We need a log grapple that turns, for stand-on mini skid-steer loaders. Tree crews and firewood people buy them: they get into back gardens where no forestry trailer goes, and today they drag logs out with a chain. It has to pick up a 300 kg log 2.4 m long, or a single 100 mm pole, so the jaws should open at least 800 mm at the tips. It should turn without end, take that log through a quarter turn in three seconds, and close from wide open in two. The log has to hang plumb on ground sloping 15 degrees any way. Crews will also shove logs with the frame.

It goes on the universal mini mount: 597 mm clear between the side cheeks, 235 mm high, a 45 degree hook along the top, and two latch pins 348 mm apart, 72 mm behind the front face. The loader gives one auxiliary circuit, 175 bar and 20 l/min, either way, on half-inch ISO 7241 A couplers, plus 12 V. Small loaders tip easily, so keep it under 145 kg and hang the log 700 to 900 mm ahead of the mount face. It lives outdoors in mud and rain and gets greased when someone remembers.

Plan on 300 a year, at a works cost under 2,400 euros with the hydraulics. We're an ordinary attachment maker: welding bay, saws, CNC lathes and mills, drilling jigs, grinding, laser and press brake, tube bender, paint line. Outside we have foundries, a forge, a gear cutter, heat treaters, platers, moulders and the usual hydraulics dealers.

---

**What the log asks for**

The pin at the boom's nose carries the 300 kg log and about 86 kg of grapple: 386 × 9.81 = 3.8 kN. I double it for bumps, to 7.6 kN. A 2.4 m log of 300 kg has an inertia of 300 × 2.4² / 12 = 144 kg m². A quarter turn in 3 s, half speeding up and half slowing down, needs 0.70 rad/s², so 100 N m.

**Decisions**

1. **A gooseneck boom.** From nose pin to the bottom of the shut jaws is about 790 mm. A level arm at the top of the 235 mm mount would hang them some 555 mm below its foot, and the loader would lose that lift. A gooseneck puts the pin 896 mm up and 814 mm forward, so the shut jaws clear the foot by about 100 mm.

2. **A box of flat and rolled plate.** Two 4.76 mm S355 sides are closed by 94 mm wide strips and a 6.35 mm back plate. Bent tube would be quicker, but it has one depth throughout and leaves little room for four hoses. At the foot the moment is 7.6 kN × 0.76 m = 5.8 kN m. Over 113 mm between plate middles that is 51 kN, or 114 MPa in the belly strip with the sides ignored. Tabs and slots locate the box for welding.

3. **Two free pins let the log hang plumb.** A cast steel hanger has two forks at right angles. With the mount upright it swings 98° forward and 17.5° back from plumb, and the rotator sways 45° each way below it. The top of its bridge lies 40 mm below the nose pin: at 36 mm the rear shoulder would land on the boom's belly at 13°, 2° short of the slope. That leaves a bridge 16 mm thick. Taken alone, as a beam 68 mm wide over the 107 mm between the upper ears, it sees 7,600 × 107 / 4 = 203 N m, or 70 MPa, where even plain cast steel bears 200. A fixed head would put the log's whole moment into the rotator shaft. Both pins run in bronze bushes 25 mm in bore. The nose bushes see 7,600 / (25 × 60) = 5 MPa.

4. **A vane rotator with oil through its shaft.** A cylinder and rack can't turn endlessly, and hoses straight to the jaws would wind up. The two-lobed vane motor takes 114 cm³ a turn: 17.5 MPa × 114 cm³ / 2π = 318 N m in theory. I expect about 220 N m after losses, against the 100 needed. Two 1.1 mm orifices limit its speed. A 51108 thrust bearing carries the hanging load and bronze bushes guide the shaft. Three seals and two grooves at the shaft's top pass the jaw oil.

5. **We make the rotator.** A bought one is less risk, but it would take a large share of the cost aim, and turning, milling and grinding are our own work. Its top is an investment casting with lug, hose guard and sway stops in one piece. The housing is ductile iron bar. The cam ring is case-hardened 16MnCr5, and shaft and rotor are one piece of 42CrMo4.

6. **One cylinder and a timing link.** Two cylinders would cost more and let the jaws close unevenly. One cylinder floats between the jaws, and a square link makes them turn together. The 50.8 mm bore pushes 2,027 mm² × 17.5 MPa = 35.5 kN. Its 200 mm stroke takes 405 cm³, so 1.2 s at 20 l/min. Taken as a plain 25 mm rod over the full 631 mm, the cylinder buckles at about 100 kN.

7. **Jaws that pass each other.** Jaws that meet tip to tip leave a hollow in which a thin pole lies loose. These cross, and the outer tines close to within 24 mm of the head's lower edge. The levers are 70 mm long. If one jaw takes all the effort, it gets about 35.5 kN × 2 × 70 mm = 5 kN m, or 8.7 kN at the inner tip. A single 7.94 mm inner tine sees about 175 MPa from that at its root, half of yield.

8. **A solenoid diverter for the single circuit.** A six-port valve on the boom's back sends oil to the jaws, or to the rotator while a thumb switch is held. It needs 12 V and 2.5 A, and no controller.

9. **Hoses inside the boom.** Outside, they would catch branches. Four DN6 hoses enter at the top of the back plate and leave by a window in each side, edged with rubber. Each has slack inside to pay out as the grapple swings. Two 12 mm drains let the rain out. Two short hoses go from the shaft's side ports to the cylinder.

10. **A toothed frame.** Two 7.94 mm end plates and the edge of the cross beam have teeth, so a log being shoved doesn't slide off.

**How each family is made**

- Mount, boom, head and jaw plates: laser cut S355, bent or rolled where needed. Volume is too low for press tools, and the laser gives slots and teeth at little extra cost.
- Jaw tubes and link bar: sawn stock.
- Nose tube, bosses, eyes and socket: turned S355, bored after welding, because weld heat moves a finished bore.
- Hanger and rotator top: investment castings, drilled in jigs.
- Jaw and link pins: heat-treated 42CrMo4, ground to 29.94 mm and zinc plated.
- Piston rod: C45, ground and hard chromed. Barrel: honed tube.
- Vanes: hardened tool steel, ground.
- Bought: diverter, hoses, couplers, seals, thrust bearing, most bushes, springs, relief and check valves, fasteners.

**Order of assembly**

1. Weld the mount. Weld the boom box with its nose tube, then set it on the mount.
2. Weld head, jaws and link. Bore in line, paint, press in the bushes.
3. Pin the link to the inner jaw.
4. Build the cylinder: gland and piston onto the rod, then into the barrel.
5. Hang both jaws on the head, then fit the cylinder, flag pins and keeper screws.
6. Build the rotator upward from its housing and bolt its shaft into the head's socket.
7. Bolt on the hanger and pin it to the boom.
8. Fit the valve, draw the hoses through, wire, grease and pressure test.

For service, each flag pin comes out after one M8 screw, and its nipples are sunk out of harm's way.

**Check against the brief**

- 300 kg log: to be load tested. The tightest place is the front corners of the boom windows: 1.9 kN × 38 mm on a section of about 250 mm³ is 290 MPa at the doubled load, against 355 MPa yield. The boom's own bending adds about 40 MPa, and its taper takes off more than that.
- Opening of 800 mm: met, about 910 mm between the tip plates.
- 100 mm pole: met for size, as the outer tines shut to within 24 mm of the head; its hold to be tested. Grip is weakest toward shut: fully shut, the cylinder's lever on the outer jaw is only 12.6 mm, which gives 0.45 kN m.
- Endless turning: met, as the rotator has no stop and the jaw oil goes through its shaft. Quarter turn in 3 s: to be tested, 220 N m expected against 100.
- Closing in 2 s: to be tested. It is 1.2 s by volume, but the oil reaches 21 m/s in the 4.5 mm union drillings.
- Plumb on 15°: met. With the mount upright there are 45° each way sideways, 98° nose down, and 17.5° nose up, where the hanger lands on the boom's belly.
- Mount, single circuit, couplers and 12 V: met. The mount has 610 − 2 × 6.35 = 597.3 mm between its cheeks, 235 mm of height, a 45° hook, and latch slots 348 mm apart and 72 mm back. The diverter is rated at 250 bar and 50 l/min, its coil is 12 V, and the couplers are half-inch ISO 7241 A.
- 700 to 900 mm ahead: met, 814 mm with the mount upright.
- Under 145 kg: estimated at 130 kg, to be weighed.
- Shoving logs: to be tested.
- Mud, rain and rare greasing: not shown. The rod and the rotator shaft have wipers, but the pins' bushes have no dust seals. Their wear in mud without fresh grease must be tried before release, and seals added if it is too fast.
- 2,400 euros: not costed. Bought parts, castings and shop hours must be priced before release. One cylinder, the diverter, laser-cut plate and our own rotator serve it.

Trade-offs I accept: trapped oil is the only brake, so a log that strikes something turns the rotator against its 210 bar relief valves. We have no cam grinder, so the cam's ramps are finished by lapping.

One thing I don't accept, and count as missed: the jaw circuit has no relief or locking valve of its own when shut in, so a burst hose would drop the log. Before release, the barrel's closing port must get a load-holding valve fixed straight to it, and the oil shut in at both ends must get relief. Still to be worked out are the valve's pilot ratio, the relief settings, and room for the valve and its pilot line beside the barrel, which swings 98° against the inner jaw. The model has neither the load-holding valve nor the relief yet.

design.py (build123d, millimetres) builds the pieces and their assembly, and ends with product, the parts list, where each made piece names the folder of its shop programs. Its other words: bodies: what moves as one, the first standing still; joins: how the copies of a body hold; joints: a tree, each at 0 in the pose drawn; after: joints that move first; stops: copies that meet at the end of a range; loops: pins that close a linkage; followers: pushed along until they touch; springs: their two ends; cables: drawn only; order: each copy with the way it comes from, and how far; show: about six seconds of the product at work; stands: false if it is held, hung or bolted down; mounted: what a wall, door or bench holds; part_of: the larger machine; in_place: wound, tied or threaded where it sits; carries: the load of its use; yearly: how many are made in a year; spec: the ratings, loads, sizes and flows of such a product; turn: leaves its place by turning; drives: what moves each axis; tools: tool points with their payload. Part 1 of 3:

FILE: design.py
"""Rotary log grapple for a mini loader: mount, gooseneck boom, hanger, vane rotator and bypass grapple."""

from math import asin, atan2, cos, degrees, dist, hypot, radians, sin, sqrt, tan

from build123d import *


# Plate gauges and plays
THIN, PLATE, THICK, HEAVY = 4.76, 6.35, 7.94, 9.53
BEND_R = {THIN: 6, PLATE: 8, THICK: 10, HEAVY: 12}
WELD_PLAY = 0.3
SIDE_PLAY = 1
LEAD_IN = 0.8
DRILL_POINT = 118
TAP_DRILL = {6: 5, 8: 6.8, 14: 12.5}
PORT_D, PORT_PITCH, PORT_TAP, STUD_L = 14, 1.5, 14.5, 12  # ISO 9974 ports, M14x1.5
SPOT_D, SPOT_DEEP, BONDED_SEAL = 22, 1, (18.7, 1.5)  # their sealing faces
OIL_D = 5
SEAL_SQUEEZE = 0.14
RUNNING_PLAY = 0.06
CHROME, CHROME_PLAY = 0.02, 0.02  # hard chrome a side, and how far a plated shaft stays under its nominal size
BUSH_PRESS, BUSH_FITTED = 0.06, 0.02  # a bush's bore closes by its press, and is then this much over size
NIPPLE_D, NIPPLE_STUD = 6, 5  # DIN 71412 nipples
SCREW_D, SCREW_HOLE, WASHER_T = 8, 9, 1.4

# Mount, universal mini loader pattern; y runs back from its front face, z up from its foot
LEAN = 8
MOUNT_W, MOUNT_H = 610, 235
LIP_L, LIP_BEND = 32, 135
FOOT_L, FOOT_W, FOOT_CORNER, FOOT_COVE = 100, 436, 12, 30
CHEEK_L = 53
LATCH_PITCH, LATCH_Y, LATCH_SLOT = 348, 72, (36, 22)
BUMPER_X, BUMPER_L, BUMPER_SHOULDER = 290, 103, (-27, 229)
BUMPER_TEETH, BUMPER_PITCH, TOOTH_DEPTH = 9, 19, 8
BEAM_Z, BEAM_L, BEAM_FLANGE, BEAM_TEETH = 107, 94, 45, 40
BEAM_TAB, BEAM_TAB_AT = 50, 47

# Boom, in the mount's y and z; headings count from +y toward +z
BOOM_W, BOOM_INSIDE = 94, 72
CROWN, CROWN_R, CROWN_UP, CROWN_OUT = (-281, 1017), 150, 115, 190
BELLY_FOOT, BELLY_H, BELLY_R, BELLY_UP, BELLY_OUT = (-85, BEAM_Z), 882, 85, 110, 181.5
NOSE = (-814, 896)
BACK_FOOT, BACK_L, BACK_BEND, BACK_TOP = (0, 220), 390, 32, 92
FLARE_W, FLARE_FROM, FLARE_TO = 292, 42, 188
HOSE_SLOT, HOSE_SLOT_AT = (70, 56), 36
WINDOW, WINDOW_R, WINDOW_AT, WINDOW_TILT = (104, 52), 14, (-584, 921), 6  # the hoses slide in and out of the boom here
TRIM_T, TRIM_LIP = 2, 5  # rubber edging
TAB_L, TAB_ROOM = 30, 8  # the slots are longer than their tabs, so that the rolled strip drops on
BACK_TAB, CROWN_TAB, NOSE_TABS = 50, 36, (72, 364)
DRAIN_D, FOOT_DRAIN, NOSE_DRAIN = 12, 64, 15  # rain leaves the boom at its two low points, through the cross beam and the belly
NOSE_TUBE = (56, 28, BOOM_W)  # rings are (outside, bore, length)
NOSE_WELL = (13, 4)  # sinks the nipple, so that the hanger passes 6.5 over it

# Hanger, about the swing pin
HANGER_W, HANGER_D, HANGER_DROP = 118, 92, 94
HANGER_TOP_R, HANGER_EAR_R, HANGER_BRIDGE, BRIDGE_R, HANGER_GAP = 30, 29, (-40, -56), 12, 44  # the bridge's top is low enough for 15 degrees nose up
SWING_D, SWING_HEAD, SWING_FLATS, SWING_THREAD, SWING_WASHER = 25, (36, 9), 30, (16, 29), (17, 40, 6)
SWAY_BOLT = (24, 125, 36, 15, 25, 36.5)  # DIN 609 fit bolts are (thread, length, across flats, head, shank, thread length)
SWAY_D = SWAY_BOLT[4]
SWAY, TURN = 6.3, 9
SWING_OUT = 90  # as far as the loader dumps or drags it; it swings free beyond, where the hoses slacken again
SWING_BACK, SWAY_EACH = 25.53, 45  # the hanger lands on the boom's belly, and on the rotator's shoulders

# Rotator, about the sway bolt: 114 cm3 a turn
ROTATOR_D, TOP_FLANGE, TOP_FACE, CAM_H, HOUSING_FLANGE, HOUSING_H = 134, -68, -86, 36, 18, 48
CAM_FLOOR = TOP_FACE - CAM_H
DOME = [(100, TOP_FLANGE), (100, -52), (76, -31)]  # turned outlines are (diameter, z)
LUG_R, LUG_T, LUG_FOOT, LUG_BORE, LUG_NIPPLE = 28, 42, 66, 28, 170
SHOULDER_FROM, SHOULDER_TO, SHOULDER_W = 20, 45, 66  # the sway stops
PAD_W, PAD = 34, [(30, TOP_FLANGE), (63, TOP_FLANGE), (63, -63), (42, -36), (30, -36)]
PAD_RIM, PAD_SUNK = 2.5, 1
GUARD_ROOT, GUARD_CORNER, GUARD_FRONT, GUARD_BAR, GUARD_H = (79, 16), (93, -90), -120, 13, 15
PORT_Z, PORT_R, PORT_BOSS, PORT_DEEP = -48, 58, 24, 17
MOTOR_PORTS, JAW_PORTS = (228, 312), (256, 284)
RIBS, RIB_D, RIB_COVE, BOLT_R, RING_D = 12, 16, 7, 58, 116
DOWEL_AT, DOWEL_D, DOWEL_L = (90, 270), 6, 50
BOLT_AT = [k * 360 / RIBS for k in range(RIBS) if k * 360 / RIBS not in DOWEL_AT]
BOLT_L, BOLT_TAP, BOLT_WELL = 55, 13, (14, 9)
CLIP_SCREW_AT = 345  # a spare fixing; no clip is fitted
VANES, VANE_T, VANE_H, VANE_CROWN, VANE_POCKET, VANE_PLAY = 8, 8, 15.5, 8, (5.3, 11), 0.05
VANE_BEVEL = 1.5  # its foot clears the slot's round root
SPRING_D, SPRING_WIRE, SPRING_FREE = 5, 0.6, 26
VANE_SPRINGS, SPRING_PITCH = 3, 12  # a row under each vane keeps it on the cam where it passes an inlet
CAM_MAJOR, CAM_MINOR, CAM_BEND = 47.5, 40, 25.5  # the vanes seal on four concentric arcs, and move only on the ramps between
DWELL = 360 / VANES
FEED_R, KIDNEY_W, KIDNEY_DEEP, KIDNEY = 42, 6.35, 3, (22, 64.5)  # a motor port lies over each ramp: one opens as the last shuts
CROSS_D, CROSS_AT, CROSS_Z = 6, 25, (PORT_Z, -57)  # drillings that join opposite motor ports, one level for each line
PLUG_D, PLUG_L, PLUG_FACE, PLUG_BOSS = 7, 7.5, SHOULDER_TO, 8
UNDER_VANE = (56, 1.5)  # a recess (diameter, depth) that takes oil under the vanes
CHECK_Y, RELIEF_Y, INSERT_SUNK = -16, 14, 2  # each line feeds it by a check valve, and takes its overflow by a relief valve
CHECK, RELIEF = (10, 7.5, 3), (8, 16, 2)  # screw-in valves are (fine thread, length, bore)
FACE_SEAL_D, SEAL_GROOVE = 102, (2.65, 1.5)  # grooves for 2 mm cord
ROTOR_D, ROTOR_PLAY, SLOT_ROOT, SLOT_CORNER = 79.8, 0.05, 23, 3.048  # rotor and shaft are one piece; the slots' roots are round against fatigue
SHAFT_D, SHAFT_PLAY, SHAFT_END, SHAFT_PORT_Z, SHAFT_FLATS = 40, 0.02, -252, -183, (34, 24)
THRUST_D, THRUST_H, RACE_H, SHIM_T = 60, 13, 4, 1  # thrust bearing 51108, on a shim picked to centre the rotor in its play
GUIDE_D, GUIDE_H, PILOT_SEAT, PILOT_L = 48, 20, 44, 20  # a 40 bush on each side of the rotor takes the side loads
PUSH_RING_T, END_FLOAT = 2, 0.015  # pushed up, the shaft lands on a bronze ring before the rotor meets the port face
SPIGOT_D, SHAFT_TOP, UNION_PITCH, GALLERY_W, UNION_FEED = 30, -29, 12, 4, 4.5  # rotary union, above the bearings and free of load
ROTARY_GROOVE, ROTARY_PLAY = (7.5, 3.2), 0.2  # ISO 7425-2 housings for rotary seals: (over the shaft, wide)
SHAFT_SEAL_Z, SHAFT_WIPER_H = -38, 4
WAY_X, WAY_L, WAY_END_D, WAY_END_L = 6.5, 105, 6, 46  # two oil ways; stepped, as the shop has no gun drill
WAY_PLUG = (10, 1, 8)  # DIN 906

# Grapple head: x along the jaws, z up from the line of the pivots
HEAD_DROP, HEAD_TOP, HEAD_BOTTOM, HEAD_W = 441, 183, -114, 192
HEAD_KNEE, HEAD_BEND, HEAD_SLOPE, CAP_L, CAP_LAP = 90, 27, 70, 170, 58
HEAD_EDGE = [(120, HEAD_BOTTOM, 30), (226, -40, 20), (288, -40, 39), (288, 41, 39), (198, 46, 100), (152, HEAD_KNEE)]
PLUG_SLOT, PLUG_SLOT_AT = (114, 32), 33
RIB_ARCH, RIB_ARCH_R = 160, 42
SOCKET, SOCKET_FLATS, CROSS_BOLT_Z = (58, SHAFT_D, 57), (52, 46), 31
SOCKET_BOLT, CROSS_WASHER = (20, 85, 30, 12.5, 21, 30.5), (22, 37, 3)
CROSS_HOLE = SOCKET_BOLT[4]
PIVOT_X, PIN_D, BUSH_D, BOSS_D = 247, 30, 34, 62

# Jaws, about their pivot: x outward, y up
OUTER_Y, INNER_Y, LEVER_Y = 134, 110, 72  # inner faces of tines and levers
INNER_OPEN = 3.5
OUTER_SWING, INNER_SWING, LINK_SWING, BARREL_SWING = 111.9, 98.4, 110.5, 98.1  # at full stroke
TINE_ROOT = [(-187, -240, 335), (38, -110, 45), (38, 71, 70), (-118, 71, 100), (-152, -88, 115), (-275, -138, 315)]
OUTER_TIP, INNER_TIP = ((-590, -35), 59), ((-566, -82), 50)  # the tine's point, and the slope of the tip plate
OUTER_TINE = [*TINE_ROOT, (-482, -138, 315), (-580, -25, 3), (*OUTER_TIP[0], 3), (-501, -240, 335)]
INNER_TINE = [*TINE_ROOT, (-472, -138, 300), (-557, -73, 3), (*INNER_TIP[0], 3), (-467, -240, 325)]
DOUBLER = [(-54, -158, 42), (-72, -74, 42), (-135, -68, 45), (-185, -108, 100), (-275, -144, 300), (-478, -144, 270), (-563, -57, 2), (-570, -62, 2), (-484, -234, 300), (-186, -234, 300)]
TUBE_AT, TUBE_D, TUBE_WALL = (-4, -85), 44.45, 6.35
CRANK, EYE_ANGLE, LINK_ANGLE = 70, 10, 185.5
LEVER_R, LEVER_HUB_R, LEVER_BELLY = 32, 35, (29, -45, 36)
ACCESS_D = 32
TIP_L, TIP_NOSE, TIP_BEVEL, TIP_NOTCH = 90, 14, 45, 24
FLAG_R, FLAG_END_R, FLAG_L, PIVOT_FLAG, EYE_FLAG = 23, 13, 40, 148, 265
NIPPLE_WELL = (16, 10)
EYE, BASE_EYE, EYE_FLAT, SPACER_D, SPACER_BORE = (54, BUSH_D, 36), (54, BUSH_D, 68), 23, 50, 30.5
CYLINDER_Y, LINK_Y, LINK_BAR = 36, -53, 31.75
LONG_BUSH, SHORT_BUSH, NOSE_BUSH, LUG_BUSH = 25, 15, 30, 20
ROLL_PIN_D = 8

# Cylinder, along z from its base eye: 35 kN out and 27 kN in at 175 bar
BARREL_D, BORE_D, ROD_D = 60.325, 50.8, 25
STROKE = 200
BARREL_FROM, BASE_PORT = 38, 52
CAP_TO, STOP_D, STOP_TO = 46, 24, 80
PISTON_L, PISTON_STUD, PISTON_NUT = 44, 16, 22
GLAND_IN, GLAND_OUT, GLAND_THREAD = 46, 10, (54, 1.5, 18)
METAL_GAP, GUIDE_RING, RING_PLAY = 0.4, (1.5, 9.7), 0.04  # piston and rod ride on rings of guide strip (thick, wide), clear of the iron
PISTON_SEAL, ROD_SEAL, BACK_UP_T = (BORE_D - 11, 4.2), (33, 6.3), 1.4  # grooves (root, wide)
WELD_BEVEL, WELD_LAND = 2.5, 0.8  # cap and barrel meet in a V, welded through onto the cap's spigot
ROD_PILOT = (14, 2)  # it sets the rod in its eye; the bevel round it is filled with weld
BLOCK_W, BLOCK_L, BLOCK_AXIS, BLOCK_FEED = 22, 28, 43, 18

# Diverter valve, on the back plate: y off it, z up along it
VALVE, VALVE_Z = (64, 64, 60), 155
VALVE_PORTS, VALVE_PORT_Z, SUPPLY_Z = (18, 47), 36, (16, 44)
VALVE_SCREWS, WELD_NUT_HOLE = [(-21, 9), (21, 9)], 10.5
COIL_D, COIL_H, BOX = 45, 56, (78, 44, 42)
ELBOW_OUT, ELBOW_UP, STRAIGHT_L, FERRULE_D = 40, 50, 72, 19
CORE_TUBE_D, COIL_NUT_H = 20, 12
FEED_D = 6
HOSE_D, COVER_D, CRIMP_L, LEAD_D, SHEATH_D = 15, 16.6, 10, 4, 6
SUPPLY_WRAP, WORK_WRAP, JAW_WRAP, WRAP_PITCH, COILED_D = 21, 19, 18.4, 16, 19
CRIMP_MARKS, TETHER_D = 8, 3

UP = (Align.CENTER, Align.CENTER, Align.MIN)
DOWN = (Align.CENTER, Align.CENTER, Align.MAX)


def step(point, heading, length):
    return (point[0] + length * cos(radians(heading)), point[1] + length * sin(radians(heading)))


def polar(radius, heading):
    return step((0, 0), heading, radius)


def meet(p, a, q, b):
    """Where the line through p at heading a crosses the line through q at heading b."""
    return step(p, a, ((q[0] - p[0]) * sin(radians(b)) - (q[1] - p[1]) * cos(radians(b))) / sin(radians(b - a)))


def setback(radius, angle):
    return radius * tan(radians(abs(angle) / 2))


def k_factor(t, radius):
    return 0.38 if radius <= t else 0.43 if radius <= 3 * t else 0.5


def allowance(t, angle, radius=None):
    radius = radius or BEND_R[t]
    return radians(abs(angle)) * (radius + k_factor(t, radius) * t)


def both_sides(half):
    return [*half, *[(-x, *rest) for x, *rest in reversed(half)]]


def outline(corners):
    """A sketch through corners (x, y) or (x, y, radius)."""
    with BuildSketch() as sketch:
        Polygon(*[corner[:2] for corner in corners], align=None)
        for x, y, *radius in corners:
            if radius:
                fillet(sketch.vertices().sort_by_distance((x, y, 0))[0], radius[0])
    return sketch.sketch


def plate(blank, t):
    with BuildPart() as part:
        extrude(blank, t, dir=(0, 0, 1))
    return part.part


def folded(blank, t, bends):
    """A blank with bends across it, each (y where it starts, angle, inner radius)."""
    leg, start, far = Location(), -2000, 2000
    with BuildPart() as part:
        for y, angle, radius in [*bends, (far, 0, 0)]:
            with BuildSketch(mode=Mode.PRIVATE) as panel:
                add(blank)
                Polygon(*both_sides([(far, start), (far, y)]), align=None, mode=Mode.INTERSECT)
            extrude(leg * panel.sketch, t, dir=Plane(leg).z_dir)
            if angle:
                hinge = Axis((0, y, t + radius if angle > 0 else -radius), (angle, 0, 0))
                with BuildSketch(Plane.XZ.offset(-y), mode=Mode.PRIVATE) as edge:
                    Rectangle(panel.edges().sort_by(Axis.Y)[-1].length, t, align=(Align.CENTER, Align.MIN))
                revolve(leg * edge.sketch, hinge.located(leg), abs(angle))
                start = y + allowance(t, angle, radius)
                leg = leg * Pos(hinge.position) * Rot(angle, 0, 0) * Pos(0, -start, -hinge.position.Z)
    return part.part


def land(d, z0, z1, edge=LEAD_IN):
    """A diameter with both edges broken; a negative edge for a bore."""
    return [(d - 2 * edge, z0), (d, z0 + abs(edge)), (d, z1 - abs(edge)), (d - 2 * edge, z1)]


def turned(outside, inside=None, grooves=()):
    """A body about z. Grooves are (root diameter, mouth diameter, middle z, width)."""
    inside = inside or [(0, outside[0][1]), (0, outside[-1][1])]
    with BuildPart() as part:
        with BuildSketch(Plane.XZ):
            Polygon(*[(d / 2, z) for d, z in [*outside, *reversed(inside)]], align=None)
            for root, mouth, z, width in grooves:
                with Locations(((root + mouth) / 4, z)):
                    Rectangle(abs(mouth - root) / 2, width, mode=Mode.SUBTRACT)
        revolve(axis=Axis.Z)
    return part.part


def ring_lines(outside, bore, length, edge=LEAD_IN):
    return land(outside, 0, length, edge), land(bore, 0, length, -edge)


def ring(*sizes):
    return turned(*ring_lines(*sizes))


def bush_sizes(shaft, outside, length):
    """A bush before it is pressed in."""
    return outside + BUSH_PRESS, shaft + BUSH_PRESS + BUSH_FITTED, length, 0.4


def hole(at, along, d, depth):
    return {"at": tuple(at), "along": tuple(Vector(along).normalized()), "d": d, "depth": depth}


def tapped(at, along, d, thread, depth, fine=None):
    return {**hole(at, along, d - fine if fine else TAP_DRILL[d], depth), "tap": d, "tap_depth": thread, "pitch": fine or {6: 1, 8: 1.25, PORT_D: PORT_PITCH}[d]}


def flat(h):
    return {**h, "flat": True}


def drilled(body, holes):
    """The body with its drilled and tapped holes, each ending in the drill's point unless it is flat."""
    with BuildPart() as part:
        add(body)
        for h in holes:
            mouth = Plane(h["at"], z_dir=h["along"])
            with Locations(mouth):
                tip = 0 if h.get("flat") else h["d"] / 2 / tan(radians(DRILL_POINT / 2))
                add(turned([(h["d"], 0), (h["d"], h["depth"])], [(0, 0), (0, h["depth"] + tip)]), mode=Mode.SUBTRACT)
                if "tap" in h:
                    Cylinder(h["tap"] / 2, h["tap_depth"], align=UP, mode=Mode.SUBTRACT)
    return part.part


def with_flats(body, across, z, height):
    """The body with two flats that face +x and -x."""
    with BuildPart() as part:
        add(body)
        with Locations((across, 0, z), (-across, 0, z)):
            Box(across, 2 * across, height, mode=Mode.SUBTRACT)
    return part.part


# ---------------------------------------------------------------- Mount

MOUNT_R = BEND_R[PLATE] + PLATE
LIP_FROM = FOOT_L - MOUNT_R + allowance(PLATE, 90) + MOUNT_H - 2 * MOUNT_R
MOUNT_BENDS = [(FOOT_L - MOUNT_R, 90, BEND_R[PLATE]), (LIP_FROM, LIP_BEND, BEND_R[PLATE])]
BEAM_R = BEND_R[THIN] + THIN
BEAM_BENDS = [(BEAM_L - BEAM_R, -90, BEND_R[THIN])]


def blank_mount_plate():
    end, shoulder = LIP_FROM + allowance(PLATE, LIP_BEND) + LIP_L, FOOT_L - CHEEK_L
    with BuildSketch() as blank:
        add(outline(both_sides([(FOOT_W / 2, 0, FOOT_CORNER), (FOOT_W / 2, shoulder, FOOT_COVE), (MOUNT_W / 2, shoulder), (MOUNT_W / 2, end)])))
        with Locations((0, FOOT_L - LATCH_Y)), GridLocations(LATCH_PITCH, 0, 2, 1):
            SlotOverall(*LATCH_SLOT, mode=Mode.SUBTRACT)
    return blank.sketch


def make_mount_plate():
    return folded(blank_mount_plate(), PLATE, MOUNT_BENDS)


def make_mount_cheek():
    under_lip = step((MOUNT_R, MOUNT_H - MOUNT_R), 180 - LIP_BEND, BEND_R[PLATE])
    return plate(outline([(MOUNT_R, PLATE), (CHEEK_L, PLATE), meet(under_lip, LIP_BEND, (CHEEK_L, 0), 90), under_lip, (PLATE, MOUNT_H - MOUNT_R), (PLATE, MOUNT_R)]), PLATE)


def make_bumper():
    """The toothed end plate that a log is heeled against."""
    teeth = [(-BUMPER_L + TOOTH_DEPTH * (k % 2), k * BUMPER_PITCH / 2) for k in range(2 * BUMPER_TEETH, -1, -1)]
    with BuildSketch() as blank:
        add(outline([(0, 0), (0, BUMPER_SHOULDER[1]), (*BUMPER_SHOULDER, 6), *teeth]))
        with Locations((-BEAM_TAB_AT, BEAM_Z - THIN / 2)):
            Rectangle(BEAM_TAB + 2 * WELD_PLAY, THIN + 3 * WELD_PLAY, mode=Mode.SUBTRACT)
    return plate(blank.sketch, THICK)


def blank_cross_beam():
    end = BEAM_L + BEAM_FLANGE - 2 * BEAM_R + allowance(THIN, 90)
    teeth = [(BUMPER_X * (1 - k / BEAM_TEETH), end - TOOTH_DEPTH * (1 - k % 2)) for k in range(2 * BEAM_TEETH + 1)]
    with BuildSketch() as blank:
        add(outline([(-BUMPER_X, 0), (BUMPER_X, 0), *teeth]))
        with Locations((0, BEAM_TAB_AT)):
            Rectangle(2 * (BUMPER_X + THICK), BEAM_TAB)
        with Locations((0, FOOT_DRAIN)):
            Circle(DRAIN_D / 2, mode=Mode.SUBTRACT)
    return blank.sketch


def make_cross_beam():
    return folded(blank_cross_beam(), THIN, BEAM_BENDS)


# ---------------------------------------------------------------- Boom

def at_nose(point, heading):
    """Where a line from the point runs into the nose tube."""
    foot = meet(point, heading, NOSE, heading + 90)
    return step(foot, heading, -sqrt((NOSE_TUBE[0] / 2) ** 2 - dist(foot, NOSE) ** 2))


BACK_FACE = step(BACK_FOOT, BELLY_UP + 90, PLATE)
BACK_KNEE = step(BACK_FACE, BELLY_UP, BACK_L + setback(MOUNT_R, BACK_BEND))
BACK_BENDS = [(BACK_L, -BACK_BEND, BEND_R[PLATE])]
CROWN_BEND, BELLY_BEND = CROWN_OUT - CROWN_UP, BELLY_OUT - BELLY_UP
CROWN_IN = meet(step(CROWN, CROWN_UP + 90, THIN), CROWN_UP, step(CROWN, CROWN_OUT + 90, THIN), CROWN_OUT)
CROWN_FROM, CROWN_TO = meet(CROWN_IN, CROWN_UP, BACK_KNEE, BELLY_UP - BACK_BEND), at_nose(CROWN_IN, CROWN_OUT)
STRIP_FROM = meet(CROWN, CROWN_UP, BACK_KNEE, BELLY_UP - BACK_BEND)
TOP_BENDS = [(dist(STRIP_FROM, CROWN) - setback(CROWN_R, CROWN_BEND), CROWN_BEND, CROWN_R - THIN)]
BELLY = meet(BELLY_FOOT, BELLY_UP, (0, BELLY_H), 0)
BELLY_IN = meet(step(BELLY, BELLY_UP - 90, THIN), BELLY_UP, step(BELLY, BELLY_OUT - 90, THIN), BELLY_OUT)
BELLY_TO = at_nose(BELLY_IN, BELLY_OUT)
BELLY_BENDS = [(dist(BELLY_FOOT, BELLY) - setback(BELLY_R, BELLY_BEND), BELLY_BEND, BELLY_R)]


def make_boom_side():
    tabs = [(step(BACK_FACE, BELLY_UP, BACK_TAB), BELLY_UP, PLATE), (step(step(STRIP_FROM, CROWN_UP + 90, THIN), CROWN_UP, CROWN_TAB), CROWN_UP, THIN)]
    tabs += [(step(CROWN_TO, CROWN_OUT, -back), CROWN_OUT, THIN) for back in NOSE_TABS]
    with BuildPart() as part:
        with BuildSketch():
            add(outline([(0, BEAM_Z), BACK_FOOT, BACK_FACE, (*BACK_KNEE, MOUNT_R), CROWN_FROM, (*CROWN_IN, CROWN_R - THIN), CROWN_TO, NOSE, BELLY_TO,
                         (*BELLY_IN, BELLY_R + THIN), meet(BELLY_IN, BELLY_UP, BELLY_FOOT, 0)]))
            for at, heading, height in tabs:
                with Locations(at):
                    Rectangle(TAB_L, 2 * height, rotation=heading)
            with Locations(NOSE):
                Circle(NOSE_TUBE[0] / 2 + WELD_PLAY / 2, mode=Mode.SUBTRACT)
            with Locations(WINDOW_AT):
                RectangleRounded(*WINDOW, WINDOW_R, rotation=WINDOW_TILT, mode=Mode.SUBTRACT)
        extrude(amount=THIN)
    return part.part


def blank_top_strip():
    (start, angle, radius), = TOP_BENDS
    length = start + allowance(THIN, angle, radius) + dist(CROWN_IN, CROWN_TO) - setback(radius, angle)
    with BuildSketch() as blank:
        Rectangle(BOOM_W, length, align=(Align.CENTER, Align.MIN))
        with Locations((0, CROWN_TAB), *[(0, length - back) for back in NOSE_TABS]), GridLocations(BOOM_INSIDE + THIN, 0, 2, 1):
            Rectangle(THIN + WELD_PLAY, TAB_L + TAB_ROOM, mode=Mode.SUBTRACT)
    return blank.sketch


def make_top_strip():
    return folded(blank_top_strip(), THIN, TOP_BENDS)


def blank_belly_strip():
    (start, angle, radius), = BELLY_BENDS
    length = start + allowance(THIN, angle, radius) + dist(BELLY_IN, BELLY_TO) - setback(radius + THIN, angle)
    with BuildSketch() as blank:
        Rectangle(BOOM_W, length, align=(Align.CENTER, Align.MIN))
        with Locations((0, length - NOSE_DRAIN)):
            Circle(DRAIN_D / 2, mode=Mode.SUBTRACT)
    return blank.sketch


def make_belly_strip():
    return folded(blank_belly_strip(), THIN, BELLY_BENDS)


def blank_back_plate():
    knee = BACK_L + allowance(PLATE, BACK_BEND)
    with BuildSketch() as blank:
        add(outline(both_sides([(FLARE_W / 2, 0), (FLARE_W / 2, FLARE_FROM, 20), (BOOM_W / 2, FLARE_TO, 20), (BOOM_W / 2, knee + BACK_TOP, 6)])))
        with Locations((0, BACK_TAB)), GridLocations(BOOM_INSIDE + THIN, 0, 2, 1):
            Rectangle(THIN + WELD_PLAY, TAB_L + TAB_ROOM, mode=Mode.SUBTRACT)
        with Locations((0, knee + HOSE_SLOT_AT)):
            RectangleRounded(*HOSE_SLOT, 14, mode=Mode.SUBTRACT)
        with Locations((0, VALVE_Z)), Locations(*VALVE_SCREWS):
            Circle(WELD_NUT_HOLE / 2, mode=Mode.SUBTRACT)
    return blank.sketch


def make_back_plate():
    return folded(blank_back_plate(), PLATE, BACK_BENDS)


def nipple_hole(outside, bore, length):
    """A grease nipple's seat on the +y side of a ring."""
    wall = (outside - bore) / 2
    return [tapped((0, outside / 2, length / 2), (0, -1, 0), NIPPLE_D, NIPPLE_STUD + 2, wall + 3)]


NOSE_FLOOR = (NOSE_TUBE[0] - 2 * NOSE_WELL[1], *NOSE_TUBE[1:])


def make_nose_tube():
    return drilled(ring(*NOSE_TUBE), [flat(hole((0, NOSE_TUBE[0] / 2, BOOM_W / 2), (0, -1, 0), *NOSE_WELL)), *nipple_hole(*NOSE_FLOOR)])


# ---------------------------------------------------------------- Hanger

HANGER_HOLES = [hole((HANGER_W / 2, 0, 0), (-1, 0, 0), SWING_D, HANGER_W + 3), hole((0, HANGER_D / 2, -HANGER_DROP), (0, -1, 0), SWAY_D, HANGER_D + 3)]
SWING_SHANK = HANGER_W + 0.5  # the nut tightens on the shoulder, and doesn't bend the ears
SWING_PIN = [*land(SWING_THREAD[0], -SWING_SHANK - SWING_THREAD[1], 0, 1.5)[:2], (SWING_THREAD[0], -SWING_SHANK),
             *land(SWING_D - RUNNING_PLAY, -SWING_SHANK, 0)[:2], (SWING_D - RUNNING_PLAY, 0), (SWING_HEAD[0], 0), *land(SWING_HEAD[0], 0, SWING_HEAD[1])[2:]]


def lobe(radius, half_width, drop):
    """The corner (0, y, radius) whose flanks run from a round about the origin down to (half_width, -drop)."""
    flank = atan2(half_width, drop) - atan2(radius, sqrt(half_width ** 2 + drop ** 2 - radius ** 2))
    return (0, radius / sin(flank), radius)


EAR = lobe(HANGER_EAR_R, HANGER_W / 2, HANGER_DROP + HANGER_BRIDGE[1])


def casting_hanger():
    """Two forks at right angles, back to back."""
    top, bottom = HANGER_BRIDGE
    with BuildPart() as part:
        with BuildSketch(Plane.YZ):
            add(outline([lobe(HANGER_TOP_R, HANGER_D / 2, -top), *both_sides([(-HANGER_D / 2, top), (-HANGER_D / 2, -2 * HANGER_DROP)])]))
            add(outline(both_sides([(HANGER_GAP / 2, -2 * HANGER_DROP), (HANGER_GAP / 2, bottom, 3)])), mode=Mode.SUBTRACT)
        extrude(amount=HANGER_W, both=True)
        with BuildSketch(Plane.XZ):
            fork = BOOM_W / 2 + SIDE_PLAY
            add(outline([(0, -HANGER_DROP - EAR[1], HANGER_EAR_R), *both_sides([(HANGER_W / 2, bottom, 20), (HANGER_W / 2, 2 * HANGER_TOP_R), (fork, 2 * HANGER_TOP_R), (fork, top, SIDE_PLAY)])]))
        extrude(amount=HANGER_D, both=True, mode=Mode.INTERSECT)
        with BuildSketch(Plane.YZ), Locations((0, top)):  # the bridge's rounded shoulders
            Rectangle(2 * HANGER_D, 2 * BRIDGE_R)
            RectangleRounded(HANGER_D, HANGER_D, BRIDGE_R, align=(Align.CENTER, Align.MAX), mode=Mode.SUBTRACT)
        extrude(amount=BOOM_W / 2, both=True, mode=Mode.SUBTRACT)
    return part.part


def make_hanger():
    return drilled(casting_hanger(), HANGER_HOLES)


def make_swing_pin():
    return with_flats(turned(SWING_PIN), SWING_FLATS, SWING_HEAD[1] / 2, SWING_HEAD[1])


# ---------------------------------------------------------------- Rotator

def inward(heading, radius, z):
    """The mouth and the way of a hole that runs toward the axis."""
    return (*polar(radius, heading), z), (*polar(-1, heading), 0)


def rotary_groove(shaft, z, width=ROTARY_GROOVE[1]):
    return shaft + ROTARY_GROOVE[0], shaft + ROTARY_PLAY, z, width


PILOT_FROM = TOP_FACE + 1
PILOT_TO = PILOT_FROM + PILOT_L
PILOT_ROOF = PILOT_TO + PUSH_RING_T
UNION_SEALS = [PILOT_ROOF + 4 + k * UNION_PITCH for k in range(3)]
GALLERIES = [z + UNION_PITCH / 2 for z in UNION_SEALS[:-1]]
UNION_GROOVES = [rotary_groove(SPIGOT_D, z) for z in UNION_SEALS] + [rotary_groove(SPIGOT_D, z, GALLERY_W) for z in GALLERIES]
GALLERY_R = UNION_GROOVES[0][0] / 2
UNION_BORE = [(PILOT_SEAT, PILOT_ROOF), (SPIGOT_D + ROTARY_PLAY, SHAFT_TOP + 1)]
TOP_INSIDE = [(UNDER_VANE[0], TOP_FACE), (UNDER_VANE[0], TOP_FACE + UNDER_VANE[1]), *land(PILOT_SEAT, TOP_FACE + UNDER_VANE[1], 0, -0.4)[:2], UNION_BORE[0],
              (UNION_BORE[1][0], PILOT_ROOF), UNION_BORE[1]]
KIDNEYS = [(half + a, half + b) for half in (0, 180) for a, b in (KIDNEY, (-KIDNEY[1], -KIDNEY[0]))]

# Each motor line runs from its port along one side, then across the back, and down to the opposite motor port.
MOTOR_LINES = list(zip((-1, 1), CROSS_Z))
FEED_OUT = sqrt(FEED_R ** 2 - CROSS_AT ** 2)
PLUGS = [(at, along, length) for s, z in MOTOR_LINES
         for at, along, length in (((s * CROSS_AT, PLUG_FACE, z), (0, -1, 0), PLUG_FACE + FEED_OUT - 2), ((-s * PLUG_FACE, CROSS_AT, z), (s, 0, 0), PLUG_FACE + CROSS_AT + 1))]
CHECKS, RELIEFS = [[(s * CROSS_AT, y, TOP_FACE) for s, _ in MOTOR_LINES] for y in (CHECK_Y, RELIEF_Y)]
LUG_GREASE = [(x, 0, z) for x, z in (polar(LUG_R, LUG_NIPPLE), polar(-1, LUG_NIPPLE))]
TOP_PORTS = [h for heading in MOTOR_PORTS + JAW_PORTS
             for h in (flat(hole(*inward(heading, PORT_R + SPOT_DEEP, PORT_Z), SPOT_D, SPOT_DEEP)), flat(tapped(*inward(heading, PORT_R, PORT_Z), PORT_D, PORT_TAP, PORT_DEEP)))]
TOP_HOLES = [
    *[hole((x, y, TOP_FACE), (0, 0, 1), OIL_D, top + 1 - TOP_FACE) for s, z in MOTOR_LINES for x, y, top in ((s * CROSS_AT, -FEED_OUT, PORT_Z), (-s * FEED_OUT, CROSS_AT, z))],
    *[h for at, along, length in PLUGS for h in (hole(at, along, PLUG_D, PLUG_L), hole(Vector(at) + Vector(along) * PLUG_L, along, CROSS_D, length - PLUG_L))],
    *[tapped(at, (0, 0, 1), d, INSERT_SUNK + length + 2, z - TOP_FACE, fine=1) for places, (d, length, _) in ((CHECKS, CHECK), (RELIEFS, RELIEF)) for at, z in zip(places, CROSS_Z)],
    *[hole((*polar(PORT_R, heading), PORT_Z), (*polar(GALLERY_R - PORT_R, heading), z - PORT_Z), UNION_FEED, hypot(PORT_R - GALLERY_R, z - PORT_Z) + 0.6) for heading, z in zip(JAW_PORTS, GALLERIES)],
    tapped(*LUG_GREASE, NIPPLE_D, NIPPLE_STUD + 2, LUG_R - LUG_BORE / 2 + 3),  # it opens between the two bushes
    tapped((*polar(BOLT_R, CLIP_SCREW_AT), TOP_FLANGE), (0, 0, -1), SCREW_D, 12, 14),
    *[tapped((*polar(BOLT_R, heading), TOP_FACE), (0, 0, 1), SCREW_D, BOLT_TAP, BOLT_TAP + 2) for heading in BOLT_AT],
]
DOWEL_DEEP = (DOWEL_L - CAM_H) / 2 + 1
TOP_DOWELS = [hole((*polar(BOLT_R, heading), TOP_FACE), (0, 0, 1), DOWEL_D, DOWEL_DEEP) for heading in DOWEL_AT]
STOP_SLOPE = 90 - degrees(asin(HANGER_EAR_R / EAR[1])) - SWAY_EACH  # the flank of the hanger's ear at the end of its sway


def on_stop(x):
    return meet(polar(HANGER_EAR_R, STOP_SLOPE - 90), STOP_SLOPE, (x, 0), 90)


def guard_outline(inset):
    root, corner = (GUARD_ROOT[0] - inset, GUARD_ROOT[1] - 2 * inset), (GUARD_CORNER[0] - inset, GUARD_CORNER[1] + inset / 2)
    with BuildSketch() as sketch:
        with BuildLine():
            Polyline(*both_sides([corner, root]))
            ThreePointArc((-corner[0], corner[1]), (0, GUARD_FRONT + inset), corner)
        make_face()
        fillet(sketch.vertices().group_by(Axis.Y)[0], 20 - inset)
        fillet(sketch.vertices().group_by(Axis.Y)[-1], 4)
    return sketch.sketch


def casting_rotator_top(stock=0):
    with BuildPart() as part:
        with BuildSketch(Plane.XY.offset(TOP_FACE + 1 + GUARD_H)):  # the bow that guards the hose elbows
            add(guard_outline(0))
            add(guard_outline(GUARD_BAR), mode=Mode.SUBTRACT)
            Rectangle(2 * GUARD_ROOT[0] - GUARD_BAR, 2 * GUARD_ROOT[1])
        extrude(amount=-GUARD_H)
        fillet(part.edges().group_by(Axis.Z)[-1], 2)
        add(turned([(ROTATOR_D, TOP_FACE - stock), (ROTATOR_D, TOP_FLANGE), *DOME]))
        fillet(part.edges().filter_by_position(Axis.Z, TOP_FLANGE, TOP_FLANGE + 1).sort_by(SortBy.LENGTH)[0], 1.5)
        fillet(part.edges().filter_by_position(Axis.Z, DOME[1][1] - 1, DOME[1][1] + 1), 20)
        with BuildSketch(Plane.XZ):
            add(outline([lobe(LUG_R, LUG_FOOT / 2, -DOME[-1][1]), *both_sides([(-LUG_FOOT / 2, DOME[-1][1])])]))
        extrude(amount=LUG_T / 2, both=True)
        with BuildSketch(Plane.XZ):  # shoulders that stop the hanger's ears
            add(outline(both_sides([(SHOULDER_TO, TOP_FLANGE), (*on_stop(SHOULDER_TO), 3), on_stop(SHOULDER_FROM), (SHOULDER_FROM / 2, DOME[-1][1] - 1)])))
        extrude(amount=SHOULDER_W / 2, both=True)
        with BuildSketch(Plane.XZ):  # boss for the rear plugs
            add(outline(both_sides([(CROSS_AT + PLUG_BOSS, TOP_FLANGE), (CROSS_AT + PLUG_BOSS, PORT_Z + PLUG_BOSS, PLUG_BOSS - 1)])))
        extrude(amount=-PLUG_FACE)
        with BuildSketch(Plane.YZ):  # rimmed pad for the rating plate
            add(outline(PAD))
        extrude(amount=PAD_W / 2, both=True)
        with BuildSketch(Plane.YZ):
            slope = degrees(atan2(PAD[3][1] - PAD[2][1], PAD[3][0] - PAD[2][0]))
            low, high = step(PAD[2], slope, PAD_RIM), step(PAD[3], slope, -2 * PAD_RIM)
            add(outline([step(low, 270, 2 * PAD_SUNK), step(low, 90, PAD_SUNK), step(high, 90, PAD_SUNK), step(high, 270, 2 * PAD_SUNK)]))
        extrude(amount=PAD_W / 2 - PAD_RIM, both=True, mode=Mode.SUBTRACT)
        with BuildSketch(Plane.XY.offset(TOP_FLANGE)):  # one facet for each port
            half = (JAW_PORTS[1] - JAW_PORTS[0]) / 2
            Polygon((0, 0), *[polar((PORT_R + SPOT_DEEP) / cos(radians(half)), MOTOR_PORTS[0] + (2 * k - 1) * half) for k in range(5)], align=None)
        extrude(amount=PORT_Z + PORT_BOSS / 2 - TOP_FLANGE)
    return part.part


def make_rotator_top():
    with BuildPart() as part:
        add(casting_rotator_top())
        add(turned(TOP_INSIDE), mode=Mode.SUBTRACT)
        for root, _, z, width in UNION_GROOVES:
            with Locations((0, 0, z)):
                Cylinder(root / 2, width, mode=Mode.SUBTRACT)
        with BuildSketch(Plane.XY.offset(TOP_FACE)):
            for a, b in KIDNEYS:
                SlotArc(Edge.make_three_point_arc(*[polar(FEED_R, heading) for heading in (a, (a + b) / 2, b)]), KIDNEY_W)
        extrude(amount=KIDNEY_DEEP, mode=Mode.SUBTRACT)
        with Locations(Plane.XZ):
            add(turned([(LUG_BORE, -LUG_T / 2), *land(LUG_BORE, 0, LUG_T / 2, -LEAD_IN)[2:]]), mode=Mode.SUBTRACT)
    return drilled(part.part, TOP_PORTS + TOP_HOLES + TOP_DOWELS)


BEND_AT = polar(CAM_MAJOR - CAM_BEND, DWELL / 2)


def ramp(minor=CAM_MINOR):
    """A hollow arc and a full one, so that one vane sinks as fast as the next but one rises: the full arc's radius and centre, and the heading at which they meet."""
    radius = (dist(BEND_AT, polar(minor, 90 - DWELL / 2)) ** 2 - CAM_BEND ** 2) / (2 * (CAM_BEND + (CAM_MAJOR - CAM_BEND) * sin(radians(DWELL)) - minor))
    x, y = polar(minor + radius, 90 - DWELL / 2)
    return radius, (x, y), degrees(atan2(y - BEND_AT[1], x - BEND_AT[0]))


def cam_bore(minor=CAM_MINOR):
    # The track is case hardened; as the shop has no cam grinder, its inner dwells are ground round and the rest is lapped
    bulge, bulge_at, turn = ramp(minor)
    with BuildSketch() as sketch:
        with BuildLine():
            for centre, radius, a, b in (((0, 0), CAM_MAJOR, 0, DWELL / 2), (BEND_AT, CAM_BEND, DWELL / 2, turn), (bulge_at, -bulge, turn, 90 - DWELL / 2), ((0, 0), minor, 90 - DWELL / 2, 90)):
                ThreePointArc(*[step(centre, heading, radius) for heading in (a, (a + b) / 2, b)])
            mirror(about=Plane.YZ)
            mirror(about=Plane.XZ)
        make_face()
    return sketch.sketch


def cam_outline():
    with BuildSketch() as sketch:
        Circle(RING_D / 2)
        with PolarLocations(BOLT_R, RIBS):
            Circle(RIB_D / 2)
        fillet([v for v in sketch.vertices() if hypot(v.X, v.Y) < RING_D / 2 + 0.1], RIB_COVE)
    return sketch.sketch


def make_cam_ring():
    width, depth = SEAL_GROOVE
    with BuildPart() as part:
        with BuildSketch():
            add(cam_outline())
            add(cam_bore(), mode=Mode.SUBTRACT)
            with Locations(*[polar(BOLT_R, heading) for heading in BOLT_AT]):
                Circle(SCREW_HOLE / 2, mode=Mode.SUBTRACT)
            with Locations(*[polar(BOLT_R, heading) for heading in DOWEL_AT]):
                Circle(DOWEL_D / 2, mode=Mode.SUBTRACT)
        extrude(amount=CAM_H)
        with BuildSketch(Plane.XY, Plane.XY.offset(CAM_H - depth)):
            Circle((FACE_SEAL_D + width) / 2)
            Circle((FACE_SEAL_D - width) / 2, mode=Mode.SUBTRACT)
        extrude(amount=depth, mode=Mode.SUBTRACT)
    return part.part


THRUST_SEAT = ROTOR_PLAY / 2 - THRUST_H - SHIM_T
GUIDE_SEAT, WIPER_SEAT = THRUST_SEAT - GUIDE_H, SHAFT_WIPER_H - HOUSING_H
SHAFT_GROOVE = rotary_groove(SHAFT_D, SHAFT_SEAL_Z)
HOUSING_OUTSIDE = [(70, -HOUSING_H), (98, -HOUSING_FLANGE), *land(ROTATOR_D, -HOUSING_FLANGE, 0)]
HOUSING_INSIDE = [*land(GUIDE_D, -HOUSING_H, 0, -0.5)[:2], (GUIDE_D, WIPER_SEAT), (SHAFT_GROOVE[1], WIPER_SEAT), (SHAFT_GROOVE[1], GUIDE_SEAT),
                  (GUIDE_D, GUIDE_SEAT), *land(GUIDE_D, 0, THRUST_SEAT, -0.4)[2:], (THRUST_D, THRUST_SEAT), *land(THRUST_D, 0, 0, -0.5)[2:]]
HOUSING_HOLES = [hole((*polar(BOLT_R, heading), 0), (0, 0, -1), SCREW_HOLE, HOUSING_FLANGE + 1) for heading in BOLT_AT]
HOUSING_DOWELS = [hole((*polar(BOLT_R, heading), 0), (0, 0, -1), DOWEL_D, DOWEL_DEEP) for heading in DOWEL_AT]


def make_rotator_housing():
    with BuildPart() as part:
        add(turned(HOUSING_OUTSIDE, HOUSING_INSIDE, [SHAFT_GROOVE]))
        with Locations(*[(*polar(BOLT_R, heading), -HOUSING_FLANGE) for heading in BOLT_AT]):
            Cylinder(BOLT_WELL[0] / 2, BOLT_WELL[1], align=UP, mode=Mode.SUBTRACT)
    return drilled(part.part, HOUSING_HOLES + HOUSING_DOWELS)


GUIDE_BUSH = bush_sizes(SHAFT_D, GUIDE_D, GUIDE_H)
PUSH_RING = (PILOT_SEAT - 0.2, SPIGOT_D + 1, PUSH_RING_T, 0.3)


def make_guide_bush():
    return ring(*GUIDE_BUSH)


def make_push_ring():
    return ring(*PUSH_RING)


JOURNAL_D, TANG_D, TANG_TO = SHAFT_D - SHAFT_PLAY, SHAFT_D - CHROME_PLAY - 2 * CHROME, CAM_FLOOR + GUIDE_SEAT  # all that passes the guide bush has room for its chrome
ROTOR_FROM, ROTOR_TO, JOURNAL_TO = CAM_FLOOR + ROTOR_PLAY / 2, TOP_FACE - ROTOR_PLAY / 2, PILOT_TO - END_FLOAT
SHAFT_PORT_DEEP = PORT_TAP - BONDED_SEAL[1]


def shaft_line(stock=0):
    tang, journal, rotor, spigot = [d + 2 * stock for d in (TANG_D, JOURNAL_D, ROTOR_D, SPIGOT_D)]
    return [(TANG_D - 3, SHAFT_END), (tang, SHAFT_END + 1.5 + stock), (tang, TANG_TO - 1), (journal, TANG_TO), (journal, ROTOR_FROM - stock), (rotor, ROTOR_FROM - stock),
            (rotor, ROTOR_TO + stock), (journal, ROTOR_TO + stock), *land(journal, 0, JOURNAL_TO + stock, 0.5)[2:], (spigot, JOURNAL_TO + stock), (spigot, SHAFT_TOP - 3 - 3 * stock), (SPIGOT_D - 2, SHAFT_TOP)]


SHAFT_PORTS = [flat(tapped(*inward(heading, SHAFT_FLATS[0] / 2, SHAFT_PORT_Z), PORT_D, SHAFT_PORT_DEEP, SHAFT_PORT_DEEP + 1.5 * PORT_PITCH)) for heading in (0, 180)]
SHAFT_WAYS = [h for heading, z in zip((0, 180), GALLERIES) for h in (
    tapped((*polar(WAY_X, heading), SHAFT_TOP), (0, 0, -1), WAY_PLUG[0], WAY_PLUG[2] + 1.5, WAY_L, fine=WAY_PLUG[1]),
    hole((*polar(WAY_X, heading), SHAFT_TOP - WAY_L), (0, 0, -1), WAY_END_D, WAY_END_L),
    hole(*inward(heading, SPIGOT_D / 2, z), UNION_FEED, SPIGOT_D / 2 - WAY_X))]
SHAFT_HOLES = [hole(*inward(0, SHAFT_D / 2, HEAD_TOP + CROSS_BOLT_Z - HEAD_DROP), CROSS_HOLE, SHAFT_D + 1)]


def vane_slot():
    return outline([(ROTOR_D / 2 + 1, VANE_T / 2), (SLOT_ROOT, VANE_T / 2, SLOT_CORNER), (SLOT_ROOT, -VANE_T / 2, SLOT_CORNER), (ROTOR_D / 2 + 1, -VANE_T / 2)])


def make_rotator_shaft():
    """Tang, ports, lower journal, slotted rotor, upper journal and union spigot."""
    with BuildPart() as part:
        add(turned(shaft_line()))
        with BuildSketch(Plane.XY.offset(CAM_FLOOR)), PolarLocations(0, VANES):
            add(vane_slot())
        extrude(amount=CAM_H, mode=Mode.SUBTRACT)
    return drilled(with_flats(part.part, SHAFT_FLATS[0], SHAFT_PORT_Z, SHAFT_FLATS[1]), SHAFT_PORTS + SHAFT_WAYS + SHAFT_HOLES)


def vane_outline(stock=0):
    half, edge = (VANE_T - VANE_PLAY) / 2 + stock, LEAD_IN + stock
    shoulder, heel = sqrt((VANE_CROWN + stock) ** 2 - half ** 2) - VANE_CROWN, VANE_BEVEL * edge / LEAD_IN - VANE_H
    with BuildSketch() as sketch:
        with BuildLine():
            Polyline((shoulder, half), (heel, half), (-VANE_H, half - edge), (-VANE_H, edge - half), (heel, -half), (shoulder, -half))
            ThreePointArc((shoulder, -half), (stock, 0), (shoulder, half))
        make_face()
    return sketch.sketch


SPRING_ROW = [(k - (VANE_SPRINGS - 1) / 2) * SPRING_PITCH for k in range(VANE_SPRINGS)]


def make_vane():
    """Its crown is at the origin and looks along +x."""
    return drilled(plate(vane_outline(), CAM_H - ROTOR_PLAY), [flat(hole((-VANE_H, 0, CAM_H / 2 + z), (1, 0, 0), *VANE_POCKET)) for z in SPRING_ROW])


def vane_reach(heading):
    """How far out a vane's crown stands when it bears on the cam."""
    heading = abs((heading + 90) % 180 - 90)
    if not DWELL / 2 < heading < 90 - DWELL / 2:
        return CAM_MAJOR if heading < 45 else CAM_MINOR
    bulge, bulge_at, turn = ramp()
    x, y = step(BEND_AT, turn, CAM_BEND - VANE_CROWN)
    centre, radius, side = (BEND_AT, CAM_BEND - VANE_CROWN, 1) if heading < degrees(atan2(y, x)) else (bulge_at, bulge + VANE_CROWN, -1)
    foot = meet((0, 0), heading, centre, heading + 90)
    return VANE_CROWN + hypot(*foot) + side * sqrt(radius ** 2 - dist(foot, centre) ** 2)


VANE_AT = [k * DWELL for k in range(VANES)]
VANE_OUT = [vane_reach(heading + TURN) for heading in VANE_AT]
SPRING_SEAT = SLOT_ROOT + SLOT_CORNER - sqrt(SLOT_CORNER ** 2 - (SLOT_CORNER - (VANE_T - SPRING_D) / 2) ** 2)  # it stands in the round of the root
SPRING_L = [out - VANE_H + VANE_POCKET[1] - SPRING_SEAT for out in VANE_OUT]


# ---------------------------------------------------------------- Head

HEAD_BENDS = [(HEAD_KNEE, HEAD_BEND, BEND_R[THICK])]
SLOPE_UP, CAP_BEND = 90 + HEAD_BEND, 90 - HEAD_BEND
SLOPE_FROM = step((HEAD_W / 2 - THICK - BEND_R[THICK], HEAD_KNEE), HEAD_BEND, BEND_R[THICK])
CAP_FROM = step(SLOPE_FROM, SLOPE_UP, HEAD_SLOPE - CAP_LAP)
CAP_CORNER = meet(SLOPE_FROM, SLOPE_UP, (0, HEAD_TOP), 0)
CAP_SETBACK = setback(BEND_R[HEAVY] + HEAVY, CAP_BEND)
CAP_LEG, CAP_FLAT = dist(CAP_FROM, CAP_CORNER) - CAP_SETBACK, 2 * (CAP_CORNER[0] - CAP_SETBACK)
CAP_BENDS = [(CAP_LEG, CAP_BEND, BEND_R[HEAVY]), (CAP_LEG + allowance(HEAVY, CAP_BEND) + CAP_FLAT, CAP_BEND, BEND_R[HEAVY])]
BOSS_Y = LEVER_Y + THICK + SIDE_PLAY
LONG_BOSS, SHORT_BOSS = [(BOSS_D, BUSH_D, round(tine - SIDE_PLAY - BOSS_Y)) for tine in (OUTER_Y, INNER_Y)]

def blank_head_side():
    slope = HEAD_KNEE + allowance(THICK, HEAD_BEND)
    with BuildSketch() as blank:
        add(outline(both_sides([*HEAD_EDGE, (HEAD_EDGE[-1][0], slope), (CAP_L / 2, slope + CAP_LAP, 12), (CAP_L / 2, slope + HEAD_SLOPE)])))
        with Locations((0, slope + PLUG_SLOT_AT)):  # welded round to the cap behind it
            SlotOverall(*PLUG_SLOT, mode=Mode.SUBTRACT)
        with GridLocations(2 * PIVOT_X, 0, 2, 1):
            Circle((BOSS_D + WELD_PLAY) / 2, mode=Mode.SUBTRACT)
    return blank.sketch


def make_head_side():
    return folded(blank_head_side(), THICK, HEAD_BENDS)


def blank_head_cap():
    with BuildSketch() as blank:
        Rectangle(CAP_L - 2 * THICK, 2 * (CAP_LEG + allowance(HEAVY, CAP_BEND)) + CAP_FLAT, align=(Align.CENTER, Align.MIN))
    return blank.sketch


def make_head_cap():
    return folded(blank_head_cap(), HEAVY, CAP_BENDS)


def make_head_rib():
    toe = step(CAP_FROM, SLOPE_UP + 90, HEAVY)
    arch = meet(toe, SLOPE_UP, (0, RIB_ARCH), 0)
    return plate(outline(both_sides([(*arch, RIB_ARCH_R), toe, CAP_FROM, (*CAP_CORNER, BEND_R[HEAVY] + HEAVY)])), THICK)


SOCKET_HOLES = [hole((SOCKET_FLATS[0] / 2, 0, CROSS_BOLT_Z), (-1, 0, 0), CROSS_HOLE, SOCKET[0])]


def make_socket():
    return drilled(with_flats(ring(*SOCKET), SOCKET_FLATS[0], CROSS_BOLT_Z, SOCKET_FLATS[1]), SOCKET_HOLES)


def make_long_boss():
    return ring(*LONG_BOSS)


def make_short_boss():
    return ring(*SHORT_BOSS)


# ---------------------------------------------------------------- Jaws, link and pins

PIVOT, EYE_AT, LINK_AT = (0, 0), polar(CRANK, EYE_ANGLE), polar(CRANK, LINK_ANGLE)
OUTER_MID_Y = LINK_Y + EYE[2] / 2 + SIDE_PLAY  # the -y faces of the two middle levers
INNER_MID_Y = CYLINDER_Y - BASE_EYE[2] / 2 - SIDE_PLAY - THICK
SHORT_SPACER = (SPACER_D, SPACER_BORE, LEVER_Y - CYLINDER_Y - EYE[2] / 2 - SIDE_PLAY)
LONG_SPACER = (SPACER_D, SPACER_BORE, CYLINDER_Y - EYE[2] / 2 - SIDE_PLAY - OUTER_MID_Y - THICK)
LINK_SPACER = (SPACER_D, SPACER_BORE, INNER_MID_Y - OUTER_MID_Y)


def pin_holes(*centres):
    return [hole((*at, THICK), (0, 0, -1), PIN_D, THICK + 2) for at in centres]


def keeper_hole(pin, heading):
    return [tapped((*step(pin, heading, FLAG_L), THICK), (0, 0, -1), SCREW_D, THICK + 3, THICK + 6)]


TINE_HOLES = pin_holes(PIVOT) + keeper_hole(PIVOT, PIVOT_FLAG)
LEVER_HOLES, LINK_LEVER_HOLES, SHORT_LEVER_HOLES = pin_holes(PIVOT, EYE_AT), pin_holes(PIVOT, EYE_AT, LINK_AT), pin_holes(PIVOT, LINK_AT)
FLAG_LEVER_HOLES = LEVER_HOLES + keeper_hole(EYE_AT, EYE_FLAG)


def wrapped(*rounds):
    """The corners of a band drawn anticlockwise about rounds (x, y, radius)."""
    sides = []
    for (*a, ra), (*b, rb) in zip(rounds, rounds[1:] + rounds[:1]):
        heading = degrees(atan2(b[1] - a[1], b[0] - a[0]) - asin((rb - ra) / dist(a, b)))
        sides.append((step(a, heading - 90, ra), heading))
    return [(*meet(*sides[k - 1], *sides[k]), rounds[k][2]) for k in range(len(rounds))]


LEVER = wrapped((*EYE_AT, LEVER_R), (*PIVOT, LEVER_HUB_R), (*TUBE_AT, LEVER_HUB_R), LEVER_BELLY)
LINK_LEVER = wrapped((*EYE_AT, LEVER_R), (*LINK_AT, LEVER_R), (*TUBE_AT, LEVER_HUB_R), LEVER_BELLY)
SHORT_LEVER = wrapped((*PIVOT, LEVER_HUB_R), (*LINK_AT, LEVER_R), (*TUBE_AT, LEVER_HUB_R))


def blank_jaw_plate(corners, access=False):
    with BuildSketch() as blank:
        add(outline(corners))
        with Locations(TUBE_AT):
            Circle((TUBE_D + WELD_PLAY) / 2, mode=Mode.SUBTRACT)
        if access:  # the link pin goes in through here
            with Locations(LINK_AT):
                Circle(ACCESS_D / 2, mode=Mode.SUBTRACT)
    return blank.sketch


def make_outer_tine():
    return drilled(plate(blank_jaw_plate(OUTER_TINE), THICK), TINE_HOLES)


def make_inner_tine():
    return drilled(plate(blank_jaw_plate(INNER_TINE, access=True), THICK), TINE_HOLES)


def make_doubler():
    return plate(outline(DOUBLER), THIN)


def make_lever():
    return drilled(plate(blank_jaw_plate(LEVER), THICK), LEVER_HOLES)


def make_flag_lever():
    return drilled(plate(blank_jaw_plate(LEVER), THICK), FLAG_LEVER_HOLES)


def make_link_lever():
    return drilled(plate(blank_jaw_plate(LINK_LEVER), THICK), LINK_LEVER_HOLES)


def make_short_lever():
    return drilled(plate(blank_jaw_plate(SHORT_LEVER), THICK), SHORT_LEVER_HOLES)


def jaw_tube(tine_y):
    with BuildPart() as part:
        with BuildSketch():
            Circle(TUBE_D / 2)
            Circle(TUBE_D / 2 - TUBE_WALL, mode=Mode.SUBTRACT)
        extrude(amount=tine_y + THICK, both=True)
    return part.part


def make_outer_tube():
    return jaw_tube(OUTER_Y)


def make_inner_tube():
    return jaw_tube(INNER_Y)


def tip_plate(half):
    return plate(outline(both_sides([(half - TIP_BEVEL - TIP_NOTCH, TIP_NOTCH - TIP_L, 40), (half - 2 * THICK, -TIP_L, 6), (half, -TIP_L), (half, 0), (half - TIP_BEVEL, TIP_NOSE, 20)])), THICK)


def make_outer_tip():
    return tip_plate(OUTER_Y)


def make_inner_tip():
    return tip_plate(INNER_Y)


def make_short_spacer():
    return ring(*SHORT_SPACER)


def make_long_spacer():
    return ring(*LONG_SPACER)


def roll_pin_hole(d, z):
    return [hole((0, d / 2, z), (0, -1, 0), ROLL_PIN_D, d + 1)]


LINK_SPACER_HOLES = roll_pin_hole(SPACER_D, LINK_SPACER[2] / 2)


def make_link_spacer():
    return drilled(ring(*LINK_SPACER), LINK_SPACER_HOLES)


def eye(outside, bore, length):
    """A ring with a flat toward +x to weld to."""
    with BuildPart() as part:
        add(ring(outside, bore, length))
        split(bisect_by=Plane.YZ.offset(EYE_FLAT), keep=Keep.BOTTOM)
    return part.part


def make_link_eye():
    return eye(*EYE)


ROD_SEAT = flat(hole((EYE_FLAT, 0, EYE[2] / 2), (-1, 0, 0), ROD_PILOT[0], ROD_PILOT[1]))


def make_rod_eye():
    return drilled(eye(*EYE), [*nipple_hole(*EYE), ROD_SEAT])


def make_base_eye():
    return drilled(eye(*BASE_EYE), nipple_hole(*BASE_EYE))


ROD_PIN = step((PIVOT_X, 0), EYE_ANGLE, CRANK)
BASE_PIN, LINK_PIN = [step((-PIVOT_X, 0), 180 - angle - INNER_OPEN, CRANK) for angle in (EYE_ANGLE, LINK_ANGLE)]
LINK_L, CYLINDER_L = dist(LINK_PIN, ROD_PIN), dist(BASE_PIN, ROD_PIN)  # held to 0.1: the eyes are bored at these distances after welding


def make_link_bar():
    with BuildPart() as part:
        Box(LINK_BAR, LINK_BAR, LINK_L - 2 * EYE_FLAT, align=UP)
    return part.part


def make_pin_flag():
    with BuildPart() as part:
        with BuildSketch() as sketch:
            Circle(FLAG_R)
            with Locations((FLAG_L / 2, 0)):
                SlotCenterToCenter(FLAG_L, 2 * FLAG_END_R)
            fillet(sketch.vertices().filter_by_position(Axis.X, 1, FLAG_R), 30)
            Circle((PIN_D + WELD_PLAY) / 2, mode=Mode.SUBTRACT)
            with Locations((FLAG_L, 0)):
                Circle(SCREW_HOLE / 2, mode=Mode.SUBTRACT)
        extrude(amount=PLATE)
    return part.part


# Pins run along z from the flag's outer face: (length, where the grease comes out, ends with a nipple)
LONG_PIVOT_PIN = (PLATE + THICK + OUTER_Y - LEVER_Y, PLATE + THICK + SIDE_PLAY + LONG_BOSS[2] / 2, 1)
SHORT_PIVOT_PIN = (PLATE + THICK + INNER_Y - LEVER_Y, PLATE + THICK + SIDE_PLAY + SHORT_BOSS[2] / 2, 1)
BASE_EYE_PIN = (PLATE + THICK + LEVER_Y - INNER_MID_Y + 3, PLATE + THICK + LEVER_Y - CYLINDER_Y, 1)
